We sell adjustment units from a catalogue to builders of packaging and other small production machines. They need a hand-wound linear slide unit with a flat table, which moves a guide, stop or camera when the format changes and then stays put when the wheel is let go. It works indoors in light dust, lying flat or standing on end. Fitters must be able to take up guide wear without unbolting the unit. Later orders will ask for strokes up to 150 mm, and only pieces whose length depends on the stroke may change.

The maker is a small milling and turning shop that buys in its coatings. It has €2,000 for special tooling, and one fitter assembles with hand tools.

| Need | Target or limit |
|---|---|
| Volume | 200 a year |
| Works cost | €450 at most |
| Travel | 24 mm; 4 mm a turn, to suit position indicators |
| Thrust at the table top | 850 N, with at most 50 N at the rim of an 80 mm handwheel |
| Other table loads, one at a time | 700 N down, up to 215 mm to the side of the centre; 1,550 N sideways |
| Sink of the table's edge under the offset load | 0.25 mm at most |
| Reversal play | 0.1 mm at most |
| Abuse | 6 Nm at the wheel against either end of travel |
| Size and mass | 320 x 145 x 75 mm; 5 kg |
| Wheels and indicators, either end | 8 mm bore, 16 mm deep, key 2 x 2 x 12; M6 screws on 40 x 30 mm round the axis |
| Customers' fixtures | M6 screws on 114 x 80 mm, either way round |
| Machine, flat | M6 screws, 114 mm across and 204 mm along |
| Machine, upright | M6 screws on 92 x 35 mm round the axis |

**Design reasoning**

## The offset load sizes the guides

700 N at 215 mm is a roll moment of 150 Nm. It outweighs the 1,550 N side load, which makes only 57 Nm about guides 37 mm below the table top. The second hard case is the handwheel: 6 Nm against a stop becomes several kilonewtons in any drive that gives 4 mm a turn.

## Two tubes, with the screw between them

I put two round tubes 69 mm apart, with a screw midway. End blocks hold the tubes, and two slider blocks carry the table.

| Choice | Taken | Rejected | Why it loses |
|---|---|---|---|
| Guide layout | two tubes | one tube with a key | a key at 15 mm radius would carry 150 / 0.015 = 10 kN |
| Tube | 30 mm, 2 mm wall | 20 mm, 2 mm wall | taken as simply supported, it lets the table's edge sink 0.31 mm |
| Running surface | slit acetal liners | compact ball bushes, 40 mm across | they leave 1 mm of metal beside the nut's 27 mm clamping ring |
| Drive | trapezoidal screw | ball screw | runs back under any load when the wheel is released, at 850 N with 850 x 0.004 / 2π = 0.54 Nm, about twice the trapezoidal screw's worst |
| Thrust bearing | angular contact balls | plain collars | about 60 N at the wheel's rim |
| Blocks | milled from bar | die cast | a die costs far more than €2,000 |

The roll moment gives 150.5 / 0.069 = 2,180 N on each tube, shared by two liners. With a quarter of the 700 N added, the worst liner takes 1,265 N. Over 30.06 x 44 mm that is about 1 MPa.

The tube spans 154 mm between end blocks. Treated as simply supported, it sees 52 Nm with the slider at one end. Its section modulus is 1,136 mm³, so the stress is 46 MPa. One tube sags 0.036 mm and the other rises 0.026 mm, which lowers the table's edge by 0.06 mm. The liners' 0.08 mm of play adds another 0.075 mm.

A one-piece slider would need 130 mm long bores. Two 50 mm blocks come from the same 130 x 52 mm section as the end blocks. The slider blocks are that outline turned over: 27 mm from the bores to the table and 25 mm below them, so they clear the machine by 2 mm.

## Taking up wear from above

Each slider block is slit from both sides into its liner seats. One M6 screw across each slit draws the jaws in, and the slit liner follows. The screws lie under four of the table's M6 threads, through which a 4 mm key passes. The table's own screws come from below. Their heads sit above the slit, so tightening them doesn't close the liners.

## A screw that is only pulled

Tr14x4 gives 4 mm a turn from a single start. At a friction of 0.15 the thread needs F x 6 mm x tan(6.1° + 8.8°). Thrust at the table top also tips the slider, and liner drag raises 850 N to about 970 N. That takes 1.55 Nm, or 39 N at the rim of an 80 mm wheel.

The nut's seven turns give 505 mm² of flank, so it works at 970 / 505 = 1.9 MPa. Each screw's flanks are cut 0.04 mm thin, to suit its own nut. That is all the play at the screw, because the bearings' end play is adjusted out.

A 7200 B bearing sits in each end block, back to back. Each outer ring bears on a shoulder on the slider's side, so thrust either way pulls on the screw. At a stop the force closes within the end block that is struck and doesn't load the tube clamps. The bearing's 30 mm outside also matches the tubes, so all three bores are one size.

## What 6 Nm at a stop does

With thread friction between 0.15 and 0.10, 6 Nm makes 3.8 to 4.7 kN.

- **Screw:** the smallest section under pull is the 8.4 mm relief beside the bearing seat, 55 mm². It sees 85 MPa, or about 175 MPa with the locknut's 5 kN preload added in full. Torsion adds 52 MPa of shear there, and makes about 97 MPa in the keyed journal, taken as 6.8 mm across. The worst combination is √(175² + 3 x 52²) = 197 MPa, and normalised C45 yields at about 340 MPa.
- **Bearing:** the equivalent static load is 0.26 x 4.7 = 1.2 kN. I take the rating as about 2.5 kN, to be confirmed.
- **Nut:** a threaded ring at 40 Nm clamps it with 40 / (0.15 x 0.027) = 9.9 kN, so it stays seated.
- **Table joint:** at the far stop the force crosses the table from the first slider block to the second. Four M4 screws at 3.75 kN each hold about 2.25 kN by friction. The 5 mm dowel takes the other 2.45 kN, at 125 MPa in shear. This is the joint to test.

## Clamps that bend the bearing seat

The end blocks are slit too, and two M6 screws close each slit on its tube. Only 4.5 mm of metal separates the tube bores from the bearing bore, so clamping pulls the seat out of round. The seat is therefore bored last, with the block clamped at 9 Nm on two 29.98 mm arbors. It is round only in that state, so bearings go in and come out with the clamps tight.

## Pieces and how they are made

| Piece | Material | Process, and what it asks |
|---|---|---|
| End block, slider block | aluminium 6061-T6 | milled from bar and powder coated; then bores and mounting faces cut bright, and pinch signs engraved in the end blocks |
| Table | aluminium 6061-T6 | milled both sides, tapped |
| Guide tube | structural steel S355 | sawn precision tube, ground to 29.94 mm, chromed to 29.98 mm |
| Lead screw | steel C45 | turned; reliefs for the threading tool and grinding wheel; thread finished to suit its nut, and the two kept together |
| Drive nut | phosphor bronze | turned, thread cut right through |
| Threaded ring | free-cutting steel 11SMnPb30 | turned, hexagon broached, zinc plated |
| Bearing cover | aluminium 6061-T6 | turned; coated on its face only |
| Guide bush | acetal | turned, then slit |

Bearings, locknuts, screws, dowels, keys, plugs and caps are bought. There is no motor or sensor, so there are no cables.

## Assembly and service

1. Fit dowels, liners and slack adjusting screws to the slider blocks. Clamp the drive nut in the first.
2. Slide the tubes through both blocks and screw on the table.
3. Wind the lead screw through the nut, far end first. Nothing there exceeds 10.01 mm, and the nut's core is 10.2 mm.
4. Clamp the end blocks on a flat plate and fit the bearings. A 5 mm punch through the near block and the screw's collar holds the screw while the locknuts are turned. The far one takes out the end play.
5. Fit covers, caps, plugs and keys, then set the slider's play through the table.

Thread and tubes are greased through the gaps beside the slider.

## Against the brief

| Target | Verdict |
|---|---|
| 24 mm travel, 4 mm a turn | met: the gaps beside the slider add up to 14 + 10 = 24 mm, and the thread's lead is 4 mm |
| 850 N, 50 N at the rim | to be tested with the brake below: 39 N without it at friction 0.15, but (1.55 + 0.35) / 0.04 = 47.5 N with it |
| 700 N offset, 1,550 N sideways | lying flat, met by calculation: liners about 1 MPa, where acetal bearings take about 7, and tubes 46 MPa, where S355 yields at 355. Upright, held by one end block only, the tubes' stress and the edge's sink are still to be worked out |
| Edge sink 0.25 mm | 0.14 mm from tubes and play; to be tested, as the blocks also give |
| Reversal play 0.1 mm | to be tested; 0.04 mm at the screw, and tipping in the liners can add 0.05 mm at the table top until their play is taken up, so 0.04 + 0.05 = 0.09 mm at worst. Flanks cut 0.08 mm thin would miss, at 0.13 mm |
| 6 Nm at the stops | to be tested, above all the table joint |
| Stays put | flat: to be tested, as the thread holds only while its friction exceeds 0.10; upright: missed without a clamp on the host machine. If the running machine's vibration brings the friction down to 0.05, the load turns the screw back with 850 N x 6 mm x tan(6.1° - 3.0°) = 0.28 Nm, so the screw needs a 0.35 Nm friction brake, always on |
| Size | met: 286 x 130 x 64 mm, within 320 x 145 x 75 mm |
| Mass 5 kg | met: about 4.15 kg (blocks 2.3, tubes 0.7, table 0.45, the rest 0.7) |
| Wheels, fixtures, machine | hole patterns (40 x 30, 114 x 80, 204 x 114 and 92 x 35 mm) and journals (7.99 x 16 mm) met; torque of the flat mounting screws to be tested |
| Wear taken up in place | met, where the fixture leaves those four threads reachable |
| Strokes to 150 mm | only tubes and screw change; but at 150 mm, again taken as simply supported, the edge sinks about 0.6 mm under the full offset load, so the 0.25 mm is missed there. Solid bars would cut the bending from 0.5 to 0.22 mm but add 3 kg, and with the liners' 0.075 mm the edge would still sink about 0.3 mm: may long units carry less to the side? |
| Light dust | to be tested |
| €450 | not costed; bar stock, plain liners and one bore size serve it. Arbors, broach and other special tooling must be costed too, against the €2,000 |

Weak spots, all still open:

- An upright unit needs a clamp on the host machine.
- Screw and tubes have no wipers. If dust harms them in the test, the slider blocks must get some.
- The screws for flat mounting also cross the end blocks' slits, so they can disturb the bearing seats; their torque is to be tested. If no useful torque spares the seats, the slits must be shimmed there.
- The gaps beside the slider close fully and can pinch, so a motor drive needs guards. For hand-wound units, signs engraved in the end blocks beside each gap warn of it: a triangle around two arrowheads that meet. Are signs enough for the buyer, or must these units have guards too?
- An 80 mm wheel reaches 13 mm below the base, so the unit must stand at a plate's edge. Do the buyer's machines allow that?

Next steps:

1. Work out the brake, which the model that follows doesn't have: it must hold at least 0.28 Nm, yet drag no more than 50 x 0.04 - 1.55 = 0.45 Nm. Build it in, measure the force at the wheel's rim and try the unit upright, under vibration; release waits for this.
2. Measure the reversal play, run the other tests named above, work out the upright case and cost the unit, also before release.
3. Get the buyer's answers on guards and the wheel's reach before release, and on long strokes; the 24 mm unit needn't wait for the last.

design.py (build123d, millimetres) builds the pieces and their assembly, and ends with product, the parts list, where each made piece names the folder of its shop programs. Its other words: bodies: what moves as one, the first standing still; joins: how the copies of a body hold; joints: a tree, each at 0 in the pose drawn; stops: copies that meet at the end of a range; couples: gears, screws, belts and cables; order: each copy with the way it comes from, and how far; show: about six seconds of the product at work; carries: the load of its use; yearly: how many are made in a year; spec: the ratings, loads, sizes and flows of such a product; lead: screwed in along its way; tools: tool points with their payload.

FILE: design.py
"""Double-tube linear actuator with double slider, size 30: a Tr14x4 screw moves a table along two tubes."""

from math import radians, tan

from build123d import *


# Layout: x runs along the tubes from the near end face
STROKE = 24
NEAR_GAP = 14  # between the near end block and the slider
WIDTH = 130
AXIS_HEIGHT = 27  # from a block's mounting face to its bores
TUBE_PITCH = 69
BREAK = 0.5  # chamfer on machined edges and lead-ins
SMALL_BREAK = 0.3  # lead-in where there is little room
SLIP = 0.03  # play of what is pushed into a bored seat
DRILL_POINT = 118

# Socket screws ISO 4762, button screws ISO 7380, cone-point set screws ISO 4027, self-locking nuts ISO 7040
M6, M6_PITCH, M6_CORE, M6_CLEAR, M6_MOUTH = 6, 1, 5.1, 6.5, 6.4  # the core lets an M5 mounting screw or a 4 mm key pass
M4, M4_PITCH, M4_CORE, M4_CLEAR, M4_MOUTH = 4, 0.7, 3.3, 4.5, 4.4
HEADS = {M6: (10, 6, 5, 3.3), M4: (7, 4, 3, 2)}  # across, high, socket across flats, socket depth
BUTTON_D, BUTTON_H, BUTTON_RIM, BUTTON_TOP_D, BUTTON_AF, BUTTON_SOCKET = 10.5, 3.3, 0.5, 5, 4, 2.1
NYLOC = (10, 5.2, 7, 9.4)  # across flats, height of the hexagon, whole height, across the collar
NYLOC_BEVEL = 30
CLAMP_SCREW_L, TABLE_SCREW_L = 40, 25
SET_SCREW_L, COVER_SCREW_L, SET_SOCKET_AF, SET_SOCKET_DEPTH, SET_TIP_D = 12, 8, 3, 3.3, 1.5
DIMPLE_DEPTH = 2.5  # the 90 degree dimple or groove that takes a set screw's cone
DIMPLE_OFFSET = 0.2  # so that the cone wedges its piece home

# Table
TABLE_L, TABLE_T, TABLE_CORNER = 130, 10, 1
BOLT_SPAN = 114  # across the unit, for the table's threads and all screws beside the tubes
TABLE_THREAD, TABLE_DRILL = 7.1, 8.2  # blind M4 threads in its underside
DOWEL_D, DOWEL_L, DOWEL_SET = 5, 10, 6  # ISO 2338 m6, pressed so deep into each slider block
DOWEL_SLIP_D, DOWEL_SLIP_DEPTH = 5.02, 4.5  # its hole under the table
DOWEL_PRESS_D, DOWEL_DRILL, REAMER_ROOM = 4.98, 4.8, 1

# All four blocks
BLOCK_L, BLOCK_H, BLOCK_R = 50, 52, 1
CROWN = BLOCK_H - AXIS_HEIGHT  # from the bores to the coated face
SLIT = 1.6
POCKET_AF, POCKET_PITCH = 10.5, 18
JAW = 15.5  # from the slit's middle to the floor of a pocket
POCKET_R = 1.75  # round corners of the hexagon pockets
OUTER_PATTERN, INNER_PATTERN = (92, 35), (40, 30)  # M6 threads in the end faces
FACE_THREAD, FACE_DRILL = 12, 16  # depths
SCREW_PASSAGE = 16

# End block
BORE = 30  # H7, for the tubes and the 7200 bearing
# Closing the slits bends the webs beside the bearing, so its seat is bored last, with the block clamped on two arbors as on its tubes.
CLAMP_TORQUE, ARBOR_D = 9, 29.98  # N m on each clamp screw, and the tubes' size over the chrome
CAP_PITCH = 26
CAP_BORE, CAP_BORE_DEPTH = 6.5, 3.2
HOLDING_HOLE = M6_CORE  # under the inner cap and across the screw's collar: a 5 mm punch holds the screw while its locknuts are turned
NOTCH_L, NOTCH_W, NOTCH_DEPTH, NOTCH_R = 7.8, 6.4, 5.5, 3
SIGN_X, SIGN_R, SIGN_LINE, SIGN_DEPTH = 36, 11, 1, 0.3  # pinch signs beside the gap, engraved with a pointed cutter
ARROW_R, ARROW_AT = 2, 2.5  # their arrowheads, and how far each lies from the sign's middle
M5_CLEAR, M5_RECESS, M5_RECESS_DEPTH = 5.5, 10, 6
BASE_PITCH, BASE_THREAD, BASE_DRILL = 42, 10, 13  # M6 threads in the base

# Slider block
LIP_BORE, LIP_L = 30.5, 3
BUTTON_BORE = 11
TABLE_SCREW_BORE, TABLE_SCREW_SEAT = 8, 8  # the heads lie above the slit, so that these screws don't close it

# Guide bush: a slit liner that lies in its H7 seat without a press, and follows the jaws as the adjusting screw closes them.
# The lip holds it one way and its barb the other; with the tube in, the barb can't leave its groove.
BUSH_SEAT, BUSH_ID, BUSH_L = 33, 30.06, 44  # 0.08 of play on the chromed tube before the jaws are drawn in
BUSH_GAP = 4.5  # lets the barb pass the seat, and holds grease
BARB_D, BARB_LAND, BARB_RAMP = 34.2, 1.2, 1.6
BARB_GROOVE_D, BARB_GROOVE_W, BARB_PLAY = 34.4, 3, 0.1

# Guide tube and its plug
TUBE_OD = 29.94  # ground size; 29.98 over the chrome
TUBE_ID = 26
PLUG_D, PLUG_HEAD, PLUG_MARK_D, PLUG_MARK_DEPTH = 29.8, 2, 15, 0.2
PLUG_L, PLUG_STEM_D, PLUG_HOLLOW_D = 14, 24, 20
PLUG_RIBS, PLUG_RIB_W, PLUG_RIB_PITCH, PLUG_RIB_D = 3, 1.2, 3, 26.04  # hidden ribs as they sit; 27 across when free
CAP_D, CAP_H, CAP_RIM, CAP_FLAT_D = 13, 0.85, 0.2, 8
CAP_STEM_L, CAP_STEM_D, CAP_HOLLOW_D = 3, 6.56, 4.5  # hidden stem as it sits; its ribs are 6.9 across when free

# Thread Tr14x4, ISO 2904, right-handed
TR_D, LEAD, TR_ANGLE = 14, 4, 30
TR_PITCH_D, TR_ROOT_D, TR_NUT_ROOT_D = 12, 9.5, 14.5
TR_NUT_BORE = 10.2  # within 7H; it passes over the screw's far locknut thread and bearing seat
BACKLASH = 0.04  # comes off the screw's flanks, which are finished to suit the nut

# Drive nut: a threaded ring clamps it against its shoulder, and a set screw keeps it from turning
NUT_SEAT, NUT_L, NUT_X = 24, 28, 12
RING_D, RING_PITCH, RING_L, RING_AF, RING_BORE = 27, 1.5, 9, 17, 17.5  # M27x1.5, with a socket for a 17 mm hexagon bit
RING_CHAMFER = 1
RING_THREAD, RING_DRILL = 12.5, 15  # depths in the slider block

# Angular contact bearings DIN 628 7200 B, back to back: each outer ring lies between its block's shoulder and the cover
BEARING_ID, BEARING_W, BEARING_SPLIT_D, BEARING_X = 10, 9, 18.3, 23
ABUTMENT_D, ABUTMENT_RELIEF = 25, 1  # shoulder and cover touch the outer ring only
COVER_L, COVER_BORE, COVER_RECESS_D, COVER_RECESS = BEARING_X, 8.3, 20, 14.5
LOCK_PITCH, LOCKNUT = 1, (16, 8.4, 11.4, 15)  # self-locking hexagon nut M10x1

# Lead screw
JOURNAL_D, JOURNAL_L = 7.99, 16
KEY_W, KEY_L, KEYWAY_DEPTH = 2, 12, 1.2  # keys DIN 6885 A 2 x 2 x 12
KEYWAY_W = 1.97  # 2 P9
CENTRE_D, CENTRE_ANGLE = 2.5, 60
SEAT_D = 10.01  # 10 m5
SEAT_SPARE = 1  # the far seat has no collar, and runs on so that its locknut can take up the end play
COLLAR_L = 12  # at the near end only
LOCK_THREAD_L, LOCK_RELIEF_D, LOCK_RELIEF_W = 13, 8.4, 2
SEAT_RELIEF_D, RELIEF_W = 9.6, 1.5  # for the grinding wheel
TR_RELIEF_D, TR_RELIEF_W = 9.3, 8

# Worked out from the above
BODY_L = 2 * BLOCK_L + TABLE_L + STROKE
TUBE_L = BODY_L - 2 * PLUG_HEAD
SCREW_L = BODY_L + 2 * JOURNAL_L
SLIDER_X = BLOCK_L + NEAR_GAP
SLIDER_PITCH = TABLE_L - BLOCK_L
TABLE_X, TABLE_Z = SLIDER_X + TABLE_L / 2, 2 * AXIS_HEIGHT
SET_SCREW_X = NUT_X + NUT_L / 2 - DIMPLE_OFFSET
DIMPLE_APEX = NUT_SEAT / 2 - DIMPLE_DEPTH
SET_SCREW_TIP = DIMPLE_APEX + DIMPLE_OFFSET + SET_TIP_D / 2
COVER_SCREW_X, HOLDING_X = (BLOCK_L - CAP_PITCH) / 2, (BLOCK_L + CAP_PITCH) / 2
COVER_GROOVE_AT, COVER_GROOVE_D = BEARING_X - COVER_SCREW_X + DIMPLE_OFFSET, BORE - SLIP - 2 * DIMPLE_DEPTH
COVER_SCREW_TIP = COVER_GROOVE_D / 2 + DIMPLE_OFFSET + SET_TIP_D / 2
SHOULDER_X = BEARING_X + BEARING_W
RING_CORE = RING_D - RING_PITCH
BARB_GROOVE_X = (BLOCK_L - BARB_GROOVE_W) / 2
BARB_AT = BARB_GROOVE_X + BARB_GROOVE_W - BARB_PLAY - LIP_L

# Stations on the lead screw, from either tip
SEAT_AT = JOURNAL_L + BEARING_X
LOCK_AT = SEAT_AT - LOCK_THREAD_L
LOCK_END, SEAT_START = SEAT_AT - LOCK_RELIEF_W / 2, SEAT_AT + LOCK_RELIEF_W / 2
COLLAR_AT = SEAT_AT + BEARING_W
NECK_AT = COLLAR_AT + SEAT_SPARE
HOLDING_AT = JOURNAL_L + HOLDING_X
RELIEF_AT = COLLAR_AT + COLLAR_L
THREAD_AT = RELIEF_AT + TR_RELIEF_W
THREAD_CHAMFER = (TR_D - TR_RELIEF_D) / 2
KEYWAY_AT, KEYWAY_FLOOR = JOURNAL_L / 2, JOURNAL_D / 2 - KEYWAY_DEPTH


def corners(along, across):
    return [(i * along / 2, j * across / 2) for i, j in ((-1, -1), (1, -1), (1, 1), (-1, 1))]


# Hole patterns: (x, y) seen from above, (y, z) on the end faces
TUBE_Y = (-TUBE_PITCH / 2, TUBE_PITCH / 2)
TUBE_SPOTS = [(y, 0) for y in TUBE_Y]
CLAMP_SPOTS = [(BLOCK_L / 2 + x, y) for x, y in corners(2 * POCKET_PITCH, BOLT_SPAN)]
MIDDLE_SPOTS = [(BLOCK_L / 2, side * BOLT_SPAN / 2) for side in (-1, 1)]
BASE_SPOTS = [(BLOCK_L / 2, side * BASE_PITCH / 2) for side in (-1, 1)]
CAP_SPOTS = [(COVER_SCREW_X, 0), (HOLDING_X, 0)]
OUTER_SPOTS, INNER_SPOTS = corners(*OUTER_PATTERN), corners(*INNER_PATTERN)
TABLE_SPOTS = corners(SLIDER_PITCH, BOLT_SPAN) + corners(BOLT_SPAN, SLIDER_PITCH)
DOWEL_SPOTS = [(side * SLIDER_PITCH / 2, 0) for side in (-1, 1)]
TABLE_SCREW_SPOTS = [(middle + x - BLOCK_L / 2, y) for middle, _ in DOWEL_SPOTS for x, y in CLAMP_SPOTS]

ON_BASE = (Align.CENTER, Align.CENTER, Align.MIN)
HANGING = (Align.CENTER, Align.CENTER, Align.MAX)


def turned(outline):
    """A solid of revolution about z, from its (diameter, z) corners."""
    with BuildPart(mode=Mode.PRIVATE) as solid:
        with BuildSketch(Plane.XZ):
            with BuildLine():
                Polyline([(d / 2, z) for d, z in outline], close=True)
            make_face()
        revolve(axis=Axis.Z)
    return solid.part


def blind_thread(thread, drilled, d=M6, core=M6_CORE, mouth=M6_MOUTH):
    """The room of a countersunk, blind thread below z = 0."""
    point = core / 2 / tan(radians(DRILL_POINT / 2))
    return turned([(0, 0), (mouth, 0), (d, (d - mouth) / 2), (d, -thread), (core, -thread),
                   (core, -drilled), (0, -drilled - point)])


def dowel_hole(d, reamed):
    """The room of a countersunk, blind reamed hole below z = 0."""
    drilled, point = reamed + REAMER_ROOM, DOWEL_DRILL / 2 / tan(radians(DRILL_POINT / 2))
    return turned([(0, 0), (d + 2 * BREAK, 0), (d, -BREAK), (d, -reamed), (DOWEL_DRILL, -reamed),
                   (DOWEL_DRILL, -drilled), (0, -drilled - point)])


def through_bore(*steps):
    """The room of a bore below z = 0, chamfered at both mouths; each step is (diameter, depth to its end)."""
    (first, _), (last, length) = steps[0], steps[-1]
    shoulders = [(d, -depth) for (wide, depth), (narrow, _) in zip(steps, steps[1:]) for d in (wide, narrow)]
    return turned([(0, 0), (first + 2 * BREAK, 0), (first, -BREAK), *shoulders,
                   (last, BREAK - length), (last + 2 * BREAK, -length), (0, -length)])


def on_front(spots):
    """Places on a block's tapped face, x = 0, with z pointing out of it."""
    return [Location((0, y, z), (0, -90, 0)) for y, z in spots]


def on_back(spots):
    return [Location((BLOCK_L, y, z), (0, 90, 0)) for y, z in spots]


def upside_down(x, y, z):
    return Location((x, y, z), (180, 0, 0))


def groove_width(d, inside=False):
    """Width of the trapezoidal thread's groove at diameter d, on the screw or inside the nut."""
    flare = (d - TR_PITCH_D) * tan(radians(TR_ANGLE / 2))
    return LEAD / 2 - flare if inside else LEAD / 2 + BACKLASH + flare


def groove_turn(root_d, open_d, inside=False):
    """One turn of that groove, which starts on +x at z = 0."""
    root, mouth = groove_width(root_d, inside) / 2, groove_width(open_d, inside) / 2
    with BuildPart(mode=Mode.PRIVATE) as turn:
        with BuildLine():
            Helix(LEAD, LEAD, TR_PITCH_D / 2)
        with BuildSketch(Plane.XZ):
            Polygon((root_d / 2, -root), (open_d / 2, -mouth), (open_d / 2, mouth), (root_d / 2, root), align=None)
        sweep(is_frenet=True)
    return turn.part


def hexagon_pockets(spots):
    with BuildSketch(mode=Mode.PRIVATE) as pockets:
        with Locations(spots):
            RegularPolygon(POCKET_AF / 2, 6, major_radius=False)
        fillet(pockets.vertices(), POCKET_R)
    return pockets.sketch


def slits():
    """The saw cuts from both sides of a block into its tube bores."""
    with BuildPart(mode=Mode.PRIVATE) as cuts:
        with Locations([(BLOCK_L / 2, side * (WIDTH + TUBE_PITCH) / 4) for side in (-1, 1)]):
            Box(BLOCK_L, (WIDTH - TUBE_PITCH) / 2, SLIT)
    return cuts.part


def notch():
    """The round-bottomed cut in the top edge of an end block's outer face."""
    with BuildPart(mode=Mode.PRIVATE) as cut:
        with Locations((0, 0, CROWN)):
            Box(2 * NOTCH_L, NOTCH_W, 2 * NOTCH_DEPTH)
        fillet(cut.edges(), NOTCH_R)
    return cut.part


def triangle(x, r):
    """Corners of an equilateral triangle about (x, 0); it points along +x, or along -x where r is negative."""
    half = r * tan(radians(60)) / 2
    return [(x + r, 0), (x - r / 2, half), (x - r / 2, -half)]


def pinch_signs():
    """Engraved triangles that point to the gap, each around two arrowheads that meet."""
    with BuildPart(mode=Mode.PRIVATE) as cuts:
        with BuildSketch(Plane.XY.offset(CROWN)):
            with Locations([(SIGN_X, y) for y in TUBE_Y]):
                Polygon(*triangle(0, SIGN_R), align=None)
                Polygon(*triangle(0, SIGN_R - 2 * SIGN_LINE), align=None, mode=Mode.SUBTRACT)
                for way in (-1, 1):
                    Polygon(*triangle(-way * ARROW_AT, way * ARROW_R), align=None)
        extrude(amount=-SIGN_DEPTH)
    return cuts.part


def make_end_block():
    """Origin on the screw's axis in the outer face; the base is below."""
    with BuildPart() as block:
        with Locations((BLOCK_L / 2, 0, -AXIS_HEIGHT)):
            Box(BLOCK_L, WIDTH, BLOCK_H, align=ON_BASE)
        machined = block.edges().group_by(Axis.X)[0] + block.edges().group_by(Axis.Z)[0]
        fillet([edge for edge in block.edges() if edge not in machined], BLOCK_R)
        chamfer(block.faces().sort_by(Axis.Z)[0].edges().sort_by(Axis.X)[1:], BREAK)
        chamfer(block.faces().sort_by(Axis.X)[0].edges(), BREAK)
        # Bores for the tubes, and the bearing's seat with its shoulder
        with Locations(on_front(TUBE_SPOTS)):
            add(through_bore((BORE, BLOCK_L)), mode=Mode.SUBTRACT)
        with Locations(on_front([(0, 0)])):
            add(through_bore((BORE, SHOULDER_X), (ABUTMENT_D, SHOULDER_X + ABUTMENT_RELIEF), (SCREW_PASSAGE, BLOCK_L)), mode=Mode.SUBTRACT)
        # Clamp screws and, between them, the holes for flat mounting
        for side in (-1, 1):
            with BuildSketch(Plane.XY.offset(side * JAW)):
                add(hexagon_pockets(CLAMP_SPOTS + MIDDLE_SPOTS))
            extrude(amount=side * (AXIS_HEIGHT - JAW), mode=Mode.SUBTRACT)
        chamfer(block.faces().sort_by(Axis.Z)[0].inner_wires().edges(), SMALL_BREAK)
        with Locations(CLAMP_SPOTS + MIDDLE_SPOTS):
            Hole(M6_CLEAR / 2)
        # Under the caps, the cover screw's thread and the holding hole; the notch ends under the first cap
        for x, hole in ((COVER_SCREW_X, M6), (HOLDING_X, HOLDING_HOLE)):
            with Locations((x, 0, CROWN)):
                CounterBoreHole(hole / 2, CAP_BORE / 2, CAP_BORE_DEPTH, CROWN)
        add(notch(), mode=Mode.SUBTRACT)
        add(pinch_signs(), mode=Mode.SUBTRACT)
        # Threads in the end face and the base
        with Locations(on_front(OUTER_SPOTS + INNER_SPOTS)):
            add(blind_thread(FACE_THREAD, FACE_DRILL), mode=Mode.SUBTRACT)
        with Locations(on_back(OUTER_SPOTS)):
            CounterBoreHole(M5_CLEAR / 2, M5_RECESS / 2, M5_RECESS_DEPTH, BLOCK_L - FACE_DRILL)
        with Locations([upside_down(x, y, -AXIS_HEIGHT) for x, y in BASE_SPOTS]):
            add(blind_thread(BASE_THREAD, BASE_DRILL), mode=Mode.SUBTRACT)
        add(slits(), mode=Mode.SUBTRACT)
    return block.part


def make_slider_block():
    """Origin on the screw's axis in the tapped face; the table's seat is above."""
    with BuildPart() as block:
        with Locations((BLOCK_L / 2, 0, AXIS_HEIGHT)):
            Box(BLOCK_L, WIDTH, BLOCK_H, align=HANGING)
        machined = block.edges().group_by(Axis.Z)[-1]
        fillet([edge for edge in block.edges() if edge not in machined], BLOCK_R)
        chamfer(block.faces().sort_by(Axis.Z)[-1].edges(), BREAK)
        # Seats of the guide bushes, with grooves for their barbs
        with Locations(on_back(TUBE_SPOTS)):
            add(through_bore((BUSH_SEAT, BLOCK_L - LIP_L), (LIP_BORE, BLOCK_L)), mode=Mode.SUBTRACT)
        with BuildSketch(Plane.YZ.offset(BARB_GROOVE_X)):
            with Locations(TUBE_SPOTS):
                Circle(BARB_GROOVE_D / 2)
        extrude(amount=BARB_GROOVE_W, mode=Mode.SUBTRACT)
        # Seat of the drive nut, with the threads of its ring and set screw
        with Locations(on_back([(0, 0)])):
            add(through_bore((RING_D, RING_THREAD), (RING_CORE, RING_DRILL), (NUT_SEAT, BLOCK_L - NUT_X), (SCREW_PASSAGE, BLOCK_L)),
                mode=Mode.SUBTRACT)
        with Locations((SET_SCREW_X, 0)):
            Cylinder(M6 / 2, CROWN, align=HANGING, mode=Mode.SUBTRACT)
        # One adjusting screw to each bush, turned from above through a thread of the table
        with Locations([(x, y, AXIS_HEIGHT) for x, y in MIDDLE_SPOTS]):
            CounterBoreHole(M6_CLEAR / 2, BUTTON_BORE / 2, AXIS_HEIGHT - JAW)
        with BuildSketch(Plane.XY.offset(-JAW)):
            add(hexagon_pockets(MIDDLE_SPOTS))
        extrude(amount=JAW - CROWN, mode=Mode.SUBTRACT)
        mouths = block.faces().sort_by(Axis.Z)[0].inner_wires().sort_by(Axis.Y)
        chamfer(mouths[0].edges() + mouths[-1].edges(), SMALL_BREAK)
        # Table screws and dowel
        with Locations([upside_down(x, y, -CROWN) for x, y in CLAMP_SPOTS]):
            CounterBoreHole(M4_CLEAR / 2, TABLE_SCREW_BORE / 2, CROWN + TABLE_SCREW_SEAT)
        with Locations((BLOCK_L / 2, 0, AXIS_HEIGHT)):
            add(dowel_hole(DOWEL_PRESS_D, DOWEL_SET), mode=Mode.SUBTRACT)
        # Threads in the end face
        with Locations(on_front(OUTER_SPOTS + INNER_SPOTS)):
            add(blind_thread(FACE_THREAD, FACE_DRILL), mode=Mode.SUBTRACT)
        add(slits(), mode=Mode.SUBTRACT)
    return block.part


def make_table():
    with BuildPart() as table:
        Box(TABLE_L, WIDTH, TABLE_T, align=ON_BASE)
        chamfer(table.edges().filter_by(Axis.Z), TABLE_CORNER)
        chamfer(table.edges().filter_by(Plane.XY), BREAK)
        with Locations([(x, y, TABLE_T) for x, y in TABLE_SPOTS]):
            add(through_bore((M6, TABLE_T)), mode=Mode.SUBTRACT)
        with Locations([upside_down(x, y, 0) for x, y in TABLE_SCREW_SPOTS]):
            add(blind_thread(TABLE_THREAD, TABLE_DRILL, M4, M4_CORE, M4_MOUTH), mode=Mode.SUBTRACT)
        with Locations([upside_down(x, y, 0) for x, y in DOWEL_SPOTS]):
            add(dowel_hole(DOWEL_SLIP_D, DOWEL_SLIP_DEPTH), mode=Mode.SUBTRACT)
    return table.part


def make_guide_tube():
    with BuildPart() as tube:
        with BuildSketch():
            Circle(TUBE_OD / 2)
            Circle(TUBE_ID / 2, mode=Mode.SUBTRACT)
        extrude(amount=TUBE_L)
        chamfer(tube.edges().filter_by(GeomType.CIRCLE), BREAK)
    return tube.part


def make_lead_screw():
    """Along z from the near tip, with the keyways toward -x. The thread runs out freely at the far end, where the nut goes on."""
    tip = [(0, CENTRE_D / 2 / tan(radians(CENTRE_ANGLE / 2))), (CENTRE_D, 0),
           (JOURNAL_D - 2 * BREAK, 0), (JOURNAL_D, BREAK), (JOURNAL_D, LOCK_AT),
           (BEARING_ID - 2 * BREAK, LOCK_AT), (BEARING_ID, LOCK_AT + BREAK), (BEARING_ID, LOCK_END),
           (LOCK_RELIEF_D, LOCK_END), (LOCK_RELIEF_D, SEAT_START),
           (SEAT_D - 2 * SMALL_BREAK, SEAT_START), (SEAT_D, SEAT_START + SMALL_BREAK)]
    collar = [(SEAT_D, COLLAR_AT - RELIEF_W), (SEAT_RELIEF_D, COLLAR_AT - RELIEF_W), (SEAT_RELIEF_D, COLLAR_AT),
              (TR_D, COLLAR_AT), (TR_D, RELIEF_AT), (TR_RELIEF_D, RELIEF_AT)]
    neck = [(SEAT_D, NECK_AT), (TR_RELIEF_D, NECK_AT)]
    run_out = [(TR_RELIEF_D, THREAD_AT), (TR_D, THREAD_AT + THREAD_CHAMFER)]
    groove = groove_turn(TR_ROOT_D, TR_D + BREAK)
    with BuildPart() as screw:
        add(turned(tip + collar + run_out + [(d, SCREW_L - z) for d, z in reversed(tip + neck + run_out)]), rotation=(0, 0, 90))
        with Locations([(0, 0, z) for z in range(THREAD_AT - LEAD, SCREW_L - THREAD_AT + 1, LEAD)]):
            add(groove, mode=Mode.SUBTRACT)
        with BuildSketch(Plane.YZ.offset(-KEYWAY_FLOOR)):
            with Locations((0, KEYWAY_AT), (0, SCREW_L - KEYWAY_AT)):
                SlotOverall(KEY_L, KEYWAY_W, rotation=90)
        extrude(amount=-KEY_W, mode=Mode.SUBTRACT)
        with Locations((0, 0, HOLDING_AT)):
            Cylinder(HOLDING_HOLE / 2, SCREW_PASSAGE, rotation=(0, 90, 0), mode=Mode.SUBTRACT)
    return screw.part


def make_drive_nut():
    """Along z, with the set screw's dimple toward +x."""
    groove = groove_turn(TR_NUT_ROOT_D, TR_NUT_BORE - BREAK, inside=True)
    start = (THREAD_AT - JOURNAL_L - SLIDER_X - NUT_X) % LEAD - 2 * LEAD  # in step with the screw's thread
    with BuildPart() as nut:
        Cylinder((NUT_SEAT - SLIP) / 2, NUT_L, align=ON_BASE, rotation=(0, 0, 90))
        Cylinder(TR_NUT_BORE / 2, NUT_L, align=ON_BASE, rotation=(0, 0, 90), mode=Mode.SUBTRACT)
        chamfer(nut.edges().filter_by(GeomType.CIRCLE), BREAK)
        with Locations([(0, 0, z + LEAD / 2) for z in range(start, NUT_L, LEAD)]):
            add(groove, mode=Mode.SUBTRACT)
        with Locations(Location((DIMPLE_APEX, 0, NUT_L / 2), (0, 90, 0))):
            Cone(0, M6 / 2, M6 / 2, align=ON_BASE, mode=Mode.SUBTRACT)
    return nut.part


def make_threaded_ring():
    """z = 0 bears on the drive nut; the lead screw passes through its socket."""
    with BuildPart() as ring:
        Cylinder(RING_D / 2, RING_L, align=ON_BASE)
        chamfer(ring.edges().filter_by(GeomType.CIRCLE), RING_CHAMFER)
        Hole(RING_BORE / 2)
        chamfer(ring.edges().filter_by(GeomType.CIRCLE).group_by(SortBy.RADIUS)[0], SMALL_BREAK)
        with BuildSketch():
            RegularPolygon(RING_AF / 2, 6, major_radius=False)
        extrude(amount=RING_L, mode=Mode.SUBTRACT)
    return ring.part


def make_bearing_cover():
    """z = 0 bears on the outer ring. The cover screw's cone finds the groove however the cover is turned."""
    outside = BORE - SLIP
    with BuildPart() as cover:
        Cylinder(outside / 2, COVER_L, align=ON_BASE)
        chamfer(cover.edges().filter_by(GeomType.CIRCLE), BREAK)
        with Locations(upside_down(0, 0, 0)):
            CounterBoreHole(COVER_BORE / 2, COVER_RECESS_D / 2, COVER_RECESS)
        Cylinder(ABUTMENT_D / 2, ABUTMENT_RELIEF, align=ON_BASE, mode=Mode.SUBTRACT)
        chamfer(cover.edges().filter_by(GeomType.CIRCLE).group_by(SortBy.RADIUS)[0], SMALL_BREAK)
        add(turned([(COVER_GROOVE_D, COVER_GROOVE_AT), *[(COVER_GROOVE_D + M6, COVER_GROOVE_AT + side * M6 / 2) for side in (-1, 1)]]),
            mode=Mode.SUBTRACT)
    return cover.part


def make_bearing_ring(bore, outside):
    with BuildPart() as ring:
        Cylinder(outside / 2, BEARING_W, align=ON_BASE)
        Hole(bore / 2)
        chamfer([edge for edge in ring.edges().filter_by(GeomType.CIRCLE) if round(2 * edge.radius) in (BEARING_ID, BORE)], BREAK)
    return ring.part


def make_guide_bush():
    """z = 0 goes in first and stops at the lip; the gap, toward -x, is turned to the block's slit."""
    with BuildPart() as bush:
        with BuildSketch():
            Circle(BUSH_SEAT / 2)
            Circle(BUSH_ID / 2, mode=Mode.SUBTRACT)
        extrude(amount=BUSH_L)
        chamfer(bush.edges().filter_by(GeomType.CIRCLE), SMALL_BREAK)
        add(turned([(BUSH_SEAT, BARB_AT), (BUSH_SEAT, BARB_AT - BARB_LAND - BARB_RAMP), (BARB_D, BARB_AT - BARB_LAND), (BARB_D, BARB_AT)]))
        Box(BARB_D, BUSH_GAP, BUSH_L, align=(Align.MAX, Align.CENTER, Align.MIN), mode=Mode.SUBTRACT)
    return bush.part


def make_tube_plug():
    """z = 0 is the face that shows."""
    with BuildPart() as plug:
        Cylinder(PLUG_D / 2, PLUG_HEAD, align=ON_BASE)
        fillet(plug.edges().sort_by(Axis.Z)[0], BREAK)
        Cylinder(PLUG_STEM_D / 2, PLUG_L, align=ON_BASE)
        chamfer(plug.edges().sort_by(Axis.Z)[-1], BREAK)
        with Locations([(0, 0, PLUG_HEAD + (k + 1) * PLUG_RIB_PITCH) for k in range(PLUG_RIBS)]):
            Cylinder(PLUG_RIB_D / 2, PLUG_RIB_W)
        with Locations((0, 0, PLUG_HEAD)):
            Cylinder(PLUG_HOLLOW_D / 2, PLUG_L, align=ON_BASE, mode=Mode.SUBTRACT)
        Cylinder(PLUG_MARK_D / 2, PLUG_MARK_DEPTH, align=ON_BASE, mode=Mode.SUBTRACT)
    return plug.part


def make_cap():
    """z = 0 lies on the block; the hollow stem sticks in the hole below."""
    with BuildPart() as cap:
        with BuildSketch(Plane.XZ):
            with BuildLine():
                Polyline((CAP_D / 2, CAP_RIM), (CAP_D / 2, 0), (0, 0), (0, CAP_H), (CAP_FLAT_D / 2, CAP_H))
                TangentArc((CAP_FLAT_D / 2, CAP_H), (CAP_D / 2, CAP_RIM), tangent=(1, 0))
            make_face()
        revolve(axis=Axis.Z)
        Cylinder(CAP_STEM_D / 2, CAP_STEM_L, align=HANGING)
        chamfer(cap.edges().sort_by(Axis.Z)[0], SMALL_BREAK)
        Cylinder(CAP_HOLLOW_D / 2, CAP_STEM_L, align=HANGING, mode=Mode.SUBTRACT)
    return cap.part


def make_key():
    with BuildPart() as key:
        with BuildSketch():
            SlotOverall(KEY_L, KEY_W)
        extrude(amount=KEY_W)
    return key.part


def make_dowel():
    with BuildPart() as dowel:
        Cylinder(DOWEL_D / 2, DOWEL_L, align=ON_BASE)
        chamfer(dowel.edges().filter_by(GeomType.CIRCLE), SMALL_BREAK)
    return dowel.part


def make_socket_screw(d, length):
    head_d, head_h, socket_af, socket_depth = HEADS[d]
    with BuildPart() as screw:
        Cylinder(head_d / 2, head_h, align=ON_BASE)
        Cylinder(d / 2, length, align=HANGING)
        rims = screw.edges().filter_by(GeomType.CIRCLE).sort_by(Axis.Z)
        chamfer([rims[0], rims[-1]], BREAK)
        with BuildSketch(Plane.XY.offset(head_h)):
            RegularPolygon(socket_af / 2, 6, major_radius=False)
        extrude(amount=-socket_depth, mode=Mode.SUBTRACT)
    return screw.part


def make_adjusting_screw():
    with BuildPart() as screw:
        with BuildSketch(Plane.XZ):
            with BuildLine():
                Polyline((BUTTON_D / 2, BUTTON_RIM), (BUTTON_D / 2, 0), (0, 0), (0, BUTTON_H), (BUTTON_TOP_D / 2, BUTTON_H))
                RadiusArc((BUTTON_TOP_D / 2, BUTTON_H), (BUTTON_D / 2, BUTTON_RIM), M6)
            make_face()
        revolve(axis=Axis.Z)
        Cylinder(M6 / 2, CLAMP_SCREW_L, align=HANGING)
        chamfer(screw.edges().sort_by(Axis.Z)[0], BREAK)
        with BuildSketch(Plane.XY.offset(BUTTON_H)):
            RegularPolygon(BUTTON_AF / 2, 6, major_radius=False)
        extrude(amount=-BUTTON_SOCKET, mode=Mode.SUBTRACT)
    return screw.part


def make_set_screw(length):
    with BuildPart() as screw:
        Cylinder(M6 / 2, length, align=HANGING)
        chamfer(screw.edges().sort_by(Axis.Z)[0], (M6 - SET_TIP_D) / 2)
        with BuildSketch():
            RegularPolygon(SET_SOCKET_AF / 2, 6, major_radius=False)
        extrude(amount=-SET_SOCKET_DEPTH, mode=Mode.SUBTRACT)
    return screw.part


def make_self_locking_nut(d, across_flats, hexagon_h, height, collar_d):
    """z = 0 bears on the work."""
    rise = across_flats / 2 * tan(radians(NYLOC_BEVEL))
    with BuildPart() as nut:
        with BuildSketch():
            RegularPolygon(across_flats / 2, 6, major_radius=False)
        extrude(amount=hexagon_h)
        Cylinder(collar_d / 2, height, align=ON_BASE)
        fillet(nut.edges().sort_by(Axis.Z)[-1], 2 * BREAK)
        add(turned([(across_flats - BREAK, 0), (2 * across_flats - BREAK, 0), (2 * across_flats - BREAK, rise)]), mode=Mode.SUBTRACT)
        Hole(d / 2)
    return nut.part


def along(x, y=0, way=1):
    """A place at the height of the bores, with the piece's z along +x or -x and its -x upward."""
    return Location(Plane((x, y, 0), x_dir=(0, 0, -1), z_dir=(way, 0, 0)))


if __name__ == "__main__":
    ends = [Location((0, 0, AXIS_HEIGHT)), Location((BODY_L, 0, AXIS_HEIGHT), (0, 0, 180))]
    sliders = [Location((SLIDER_X + k * SLIDER_PITCH, 0, AXIS_HEIGHT)) for k in range(2)]
    end_block, slider_block, tube = make_end_block(), make_slider_block(), make_guide_tube()
    cover, locknut = make_bearing_cover(), make_self_locking_nut(BEARING_ID, *LOCKNUT)
    inner, outer = make_bearing_ring(BEARING_ID, BEARING_SPLIT_D), make_bearing_ring(BEARING_SPLIT_D, BORE)
    bush, plug, cap, key = make_guide_bush(), make_tube_plug(), make_cap(), make_key()
    clamp_screw, table_screw = make_socket_screw(M6, CLAMP_SCREW_L), make_socket_screw(M4, TABLE_SCREW_L)
    adjusting_screw, cover_screw = make_adjusting_screw(), make_set_screw(COVER_SCREW_L)
    nyloc, dowel = make_self_locking_nut(M6, *NYLOC), make_dowel()
    assembly = Compound(children=[
        *[end * end_block for end in ends],  # End block
        *[ends[0] * along(PLUG_HEAD, y) * tube for y in TUBE_Y],  # Guide tube
        *[end * along(0, y) * plug for end in ends for y in TUBE_Y],  # Tube plug
        *[end * Pos(x, y, JAW) * clamp_screw for end in ends for x, y in CLAMP_SPOTS],  # Clamp screw
        *[end * upside_down(x, y, -JAW) * nyloc for end in ends for x, y in CLAMP_SPOTS],  # Clamp nut
        *[end * along(BEARING_X) * outer for end in ends],  # Bearing outer ring
        *[end * along(BEARING_X, way=-1) * cover for end in ends],  # Bearing cover
        *[end * Pos(COVER_SCREW_X, 0, COVER_SCREW_TIP + COVER_SCREW_L) * cover_screw for end in ends],  # Cover screw
        *[end * Pos(x, y, CROWN) * cap for end in ends for x, y in CAP_SPOTS],  # Cap
        ends[0] * along(-JOURNAL_L) * make_lead_screw(),  # Lead screw-1
        *[end * along(BEARING_X) * inner for end in ends],  # Bearing inner ring
        *[end * along(BEARING_X, way=-1) * locknut for end in ends],  # Locknut
        *[end * Pos(KEYWAY_AT - JOURNAL_L, 0, KEYWAY_FLOOR) * key for end in ends],  # Key
        *[slider * slider_block for slider in sliders],  # Slider block
        *[slider * along(LIP_L, y) * Rot(0, 0, turn) * bush for slider in sliders for y, turn in zip(TUBE_Y, (90, -90))],  # Guide bush
        *[slider * Pos(x, y, JAW) * adjusting_screw for slider in sliders for x, y in MIDDLE_SPOTS],  # Adjusting screw
        *[slider * upside_down(x, y, -JAW) * nyloc for slider in sliders for x, y in MIDDLE_SPOTS],  # Adjusting nut
        sliders[0] * along(NUT_X) * make_drive_nut(),  # Drive nut-1
        sliders[0] * along(NUT_X + NUT_L) * make_threaded_ring(),  # Threaded ring-1
        sliders[0] * upside_down(SET_SCREW_X, 0, -SET_SCREW_TIP - SET_SCREW_L) * make_set_screw(SET_SCREW_L),  # Set screw-1
        *[slider * Pos(BLOCK_L / 2, 0, AXIS_HEIGHT - DOWEL_SET) * dowel for slider in sliders],  # Dowel
        Location((TABLE_X, 0, TABLE_Z)) * make_table(),  # Table-1
        *[slider * upside_down(x, y, TABLE_SCREW_SEAT) * table_screw for slider in sliders for x, y in CLAMP_SPOTS],  # Table screw
    ])


def copies(name, count, block=1):
    """The names of a piece's copies; with block, those in that one of two blocks."""
    return [f"{name}-{(block - 1) * count + k + 1}" for k in range(count)]


def put(names, way, travel):
    return {"put": [names] if isinstance(names, str) else names, "from": way, "travel": travel}


ABOVE, BELOW, NEAR, FAR = [0, 0, 1], [0, 0, -1], [-1, 0, 0], [1, 0, 0]
TRAVEL = [-NEAR_GAP, STROKE - NEAR_GAP]
TURNS = [360 * mm / LEAD for mm in TRAVEL]
TABLE_TOP = [TABLE_X, 0, TABLE_Z + TABLE_T]
MOMENT_ARM = 215  # here the rated 700 N give the rated 150 N m
BEARING = "sealed angular contact ball bearing 7200 B 2RS, 10 x 30 x 9"


def bought_set_screw(length, grams):
    return {"bought": f"cone-point set screw ISO 4027 M6x{length} with locking patch", "material": "steel", "finish": "blackened steel", "grams": grams,
            "threads": [{"male": True, "d": M6, "pitch": M6_PITCH, "from": [0, 0, 0], "to": [0, 0, (M6 - SET_TIP_D) / 2 - length]}]}


def slider_steps(k):
    return [{"put": [f"Slider block-{k}"]},
            put(f"Dowel-{k}", ABOVE, 15),
            put(copies("Guide bush", 2, k), FAR, 60),
            put(copies("Adjusting nut", 2, k), BELOW, 20),
            put(copies("Adjusting screw", 2, k), ABOVE, 60)]  # slack now; set last of all, through the table


def end_block_steps(k, outside):
    return [{"group": f"end {k}", "steps": [{"put": [f"End block-{k}"]},
                                            put(copies("Clamp nut", 4, k), BELOW, 20),
                                            put(copies("Clamp screw", 4, k), ABOVE, 60)]},
            put(f"@end {k}", outside, 80),  # clamped with CLAMP_TORQUE, which brings the bearing's seat round, standing on a flat plate
            put([f"Bearing inner ring-{k}", f"Bearing outer ring-{k}"], outside, 60),
            # By deep socket: the near nut clamps its ring to the collar with 10 N m, the far one draws its ring on until the end play is gone
            put(f"Locknut-{k}", outside, 50)]


def closing_steps(k, outside):
    return [put(f"Bearing cover-{k}", outside, 50),
            put(f"Cover screw-{k}", ABOVE, 30),
            put(copies("Cap", 2, k), ABOVE, 15),
            put(copies("Tube plug", 2, k), outside, 25),
            put(f"Key-{k}", ABOVE, 40)]


product = {
    "name": "Double-tube linear actuator with double slider, size 30",
    "yearly": 200,
    "pieces": {
        # The blocks are powder coated; their mounting faces and the end blocks' outer faces are milled bright, and the pinch signs cut through the coating
        "End block": {"folder": "end_block", "material": "aluminium 6061-T6", "finish": "#2c2c2e paint"},
        "Slider block": {"folder": "slider_block", "material": "aluminium 6061-T6", "finish": "#2c2c2e paint",
                         "threads": [{"male": False, "d": RING_D, "pitch": RING_PITCH, "from": [BLOCK_L, 0, 0], "to": [BLOCK_L - RING_THREAD, 0, 0]}]},
        "Table": {"folder": "table", "material": "aluminium 6061-T6", "finish": "aluminium"},
        "Guide tube": {"folder": "guide_tube", "material": "structural steel S355", "finish": "chrome"},
        "Lead screw": {"folder": "lead_screw", "material": "steel C45", "finish": "steel"},
        "Drive nut": {"folder": "drive_nut", "material": "phosphor bronze", "finish": "bronze"},
        "Guide bush": {"folder": "guide_bush", "material": "acetal (POM)", "finish": "black plastic"},
        "Threaded ring": {"folder": "threaded_ring", "material": "free-cutting steel 11SMnPb30", "finish": "zinc steel",
                          "threads": [{"male": True, "d": RING_D, "pitch": RING_PITCH, "from": [0, 0, 0], "to": [0, 0, RING_L]}]},
        "Bearing cover": {"folder": "bearing_cover", "material": "aluminium 6061-T6", "finish": "black paint"},  # powder coated on its face
        "Bearing inner ring": {"bought": BEARING, "material": "steel", "finish": "steel", "grams": 10},
        "Bearing outer ring": {"bought": BEARING, "material": "steel", "finish": "steel", "grams": 22},
        "Locknut": {"bought": "ISO10511 M10x1", "finish": "zinc steel"},
        "Tube plug": {"bought": "ribbed plug for tube 30 x 2", "material": "LDPE", "finish": "black plastic", "grams": 3},
        "Cap": {"bought": "ribbed cover cap 13 mm for a 6.5 hole", "material": "LDPE", "finish": "#2c2c2e plastic", "grams": 0.2},
        "Key": {"bought": "parallel key DIN 6885 A 2 x 2 x 12", "material": "steel C45", "finish": "steel", "grams": 0.4},
        "Dowel": {"bought": f"ISO2338 {DOWEL_D}x{DOWEL_L}"},
        "Clamp screw": {"bought": f"ISO4762 M6x{CLAMP_SCREW_L}", "finish": "zinc steel"},
        "Adjusting screw": {"bought": f"ISO7380 M6x{CLAMP_SCREW_L}", "finish": "zinc steel"},
        # The table screws carry a locking patch to DIN 267-28
        "Table screw": {"bought": f"ISO4762 M4x{TABLE_SCREW_L}", "finish": "zinc steel"},
        "Cover screw": bought_set_screw(COVER_SCREW_L, 1),
        "Set screw": bought_set_screw(SET_SCREW_L, 1.6),
        "Clamp nut": {"bought": "ISO7040 M6", "finish": "zinc steel"},
        "Adjusting nut": {"bought": "ISO7040 M6", "finish": "zinc steel"},
    },
    "bodies": {
        "frame": copies("End block", 2) + copies("Guide tube", 2),
        "screw": ["Lead screw-1", *copies("Bearing inner ring", 2), *copies("Locknut", 2), *copies("Key", 2)],
        "slider": ["Table-1", "Drive nut-1", "Threaded ring-1", "Set screw-1", *copies("Slider block", 2), *copies("Guide bush", 4),
                   *copies("Adjusting screw", 4), *copies("Adjusting nut", 4), *copies("Table screw", 8), *copies("Dowel", 2)],
    },
    "joins": [
        *[[block, tube, "clamp"] for block in copies("End block", 2) for tube in copies("Guide tube", 2)],
        *[[bush, f"Slider block-{k}", "snap"] for k in (1, 2) for bush in copies("Guide bush", 2, k)],
        *[[f"Dowel-{k}", f"Slider block-{k}", "press"] for k in (1, 2)],
        *[[piece, "Lead screw-1", "press"] for piece in copies("Bearing inner ring", 2) + copies("Key", 2)],
        # Plugs and caps grip by ribs and barbs that fold as they go in
        *[[plug, f"Guide tube-{k}", "press"] for plug, k in zip(copies("Tube plug", 4), (1, 2, 2, 1))],
        *[[cap, f"End block-{k}", "press"] for k in (1, 2) for cap in copies("Cap", 2, k)],
    ],
    # A bare axis: it is sold without motor, sensors or cables, and is turned at either keyed journal.
    # The thread holds a thrust only while its friction is over 0.1: the screw's friction brake is still to be worked out, and without it an upright unit needs a clamp of the host's.
    # The gaps beside the slider close fully, so a host that fits a motor must guard them.
    # Thread and tubes leave the works in lithium grease KP2K, and are greased again through those gaps every 200 to 500 running hours.
    "joints": [
        {"name": "screw", "type": "hinge", "on": "frame", "moves": "screw", "at": [0, 0, AXIS_HEIGHT], "axis": NEAR, "range": TURNS},
        {"name": "table", "type": "slide", "on": "frame", "moves": "slider", "at": [TABLE_X, 0, AXIS_HEIGHT], "axis": FAR, "range": TRAVEL},
    ],
    "couples": [{"follows": "table", "drive": "screw", "ratio": LEAD / 360, "between": ["Drive nut-1", "Lead screw-1"]}],
    "stops": [{"joint": "table", "at": TRAVEL[k - 1], "between": [f"Slider block-{k}", f"End block-{k}"]} for k in (1, 2)],
    "tools": [{"on": "Table-1", "at": TABLE_TOP, "payload_kg": 70}],
    "carries": [{"on": ["Table-1"], "newtons": 700}],
    "order": [
        *slider_steps(1),
        put("Drive nut-1", FAR, 40),
        put("Set screw-1", BELOW, 25),
        put("Threaded ring-1", FAR, 15),  # 40 N m
        put(copies("Guide tube", 2), NEAR, BODY_L),
        {"group": "second slider block", "steps": slider_steps(2)},
        put("@second slider block", FAR, BODY_L - SLIDER_X),
        put("Table-1", ABOVE, 20),
        put(copies("Table screw", 8), BELOW, 70),  # 3 N m
        {**put("Lead screw-1", NEAR, SCREW_L), "lead": LEAD, "at": [0, 0, AXIS_HEIGHT]},  # its far end first
        *end_block_steps(1, NEAR),
        *end_block_steps(2, FAR),
        *closing_steps(1, NEAR),
        *closing_steps(2, FAR),
    ],
    "show": [{"move": {"screw": TURNS[1]}, "seconds": 1.5},
             {"move": {"screw": TURNS[0]}, "seconds": 3},
             {"move": {"screw": 0}, "seconds": 1.5}],
    "spec": {
        "size": [SCREW_L, WIDTH, TABLE_Z + TABLE_T],
        "grams": 4150,
        "mates": [["Table-1", "M6"], ["End block-1", "M6"]],
        "work": [{"drive": "screw", "by": "hand", "out": "table", "travel": STROKE, "newtons": 850}],
        "loads": [{"on": "Table-1", "newtons": 1550, "way": [0, 1, 0], "at": TABLE_TOP},
                  {"on": "Table-1", "newtons": 700, "way": BELOW, "at": [TABLE_X, MOMENT_ARM, TABLE_TOP[2]]},
                  {"joint": "table", "newtons": 850},
                  {"joint": "screw", "newton_metres": 6}],
    },
}
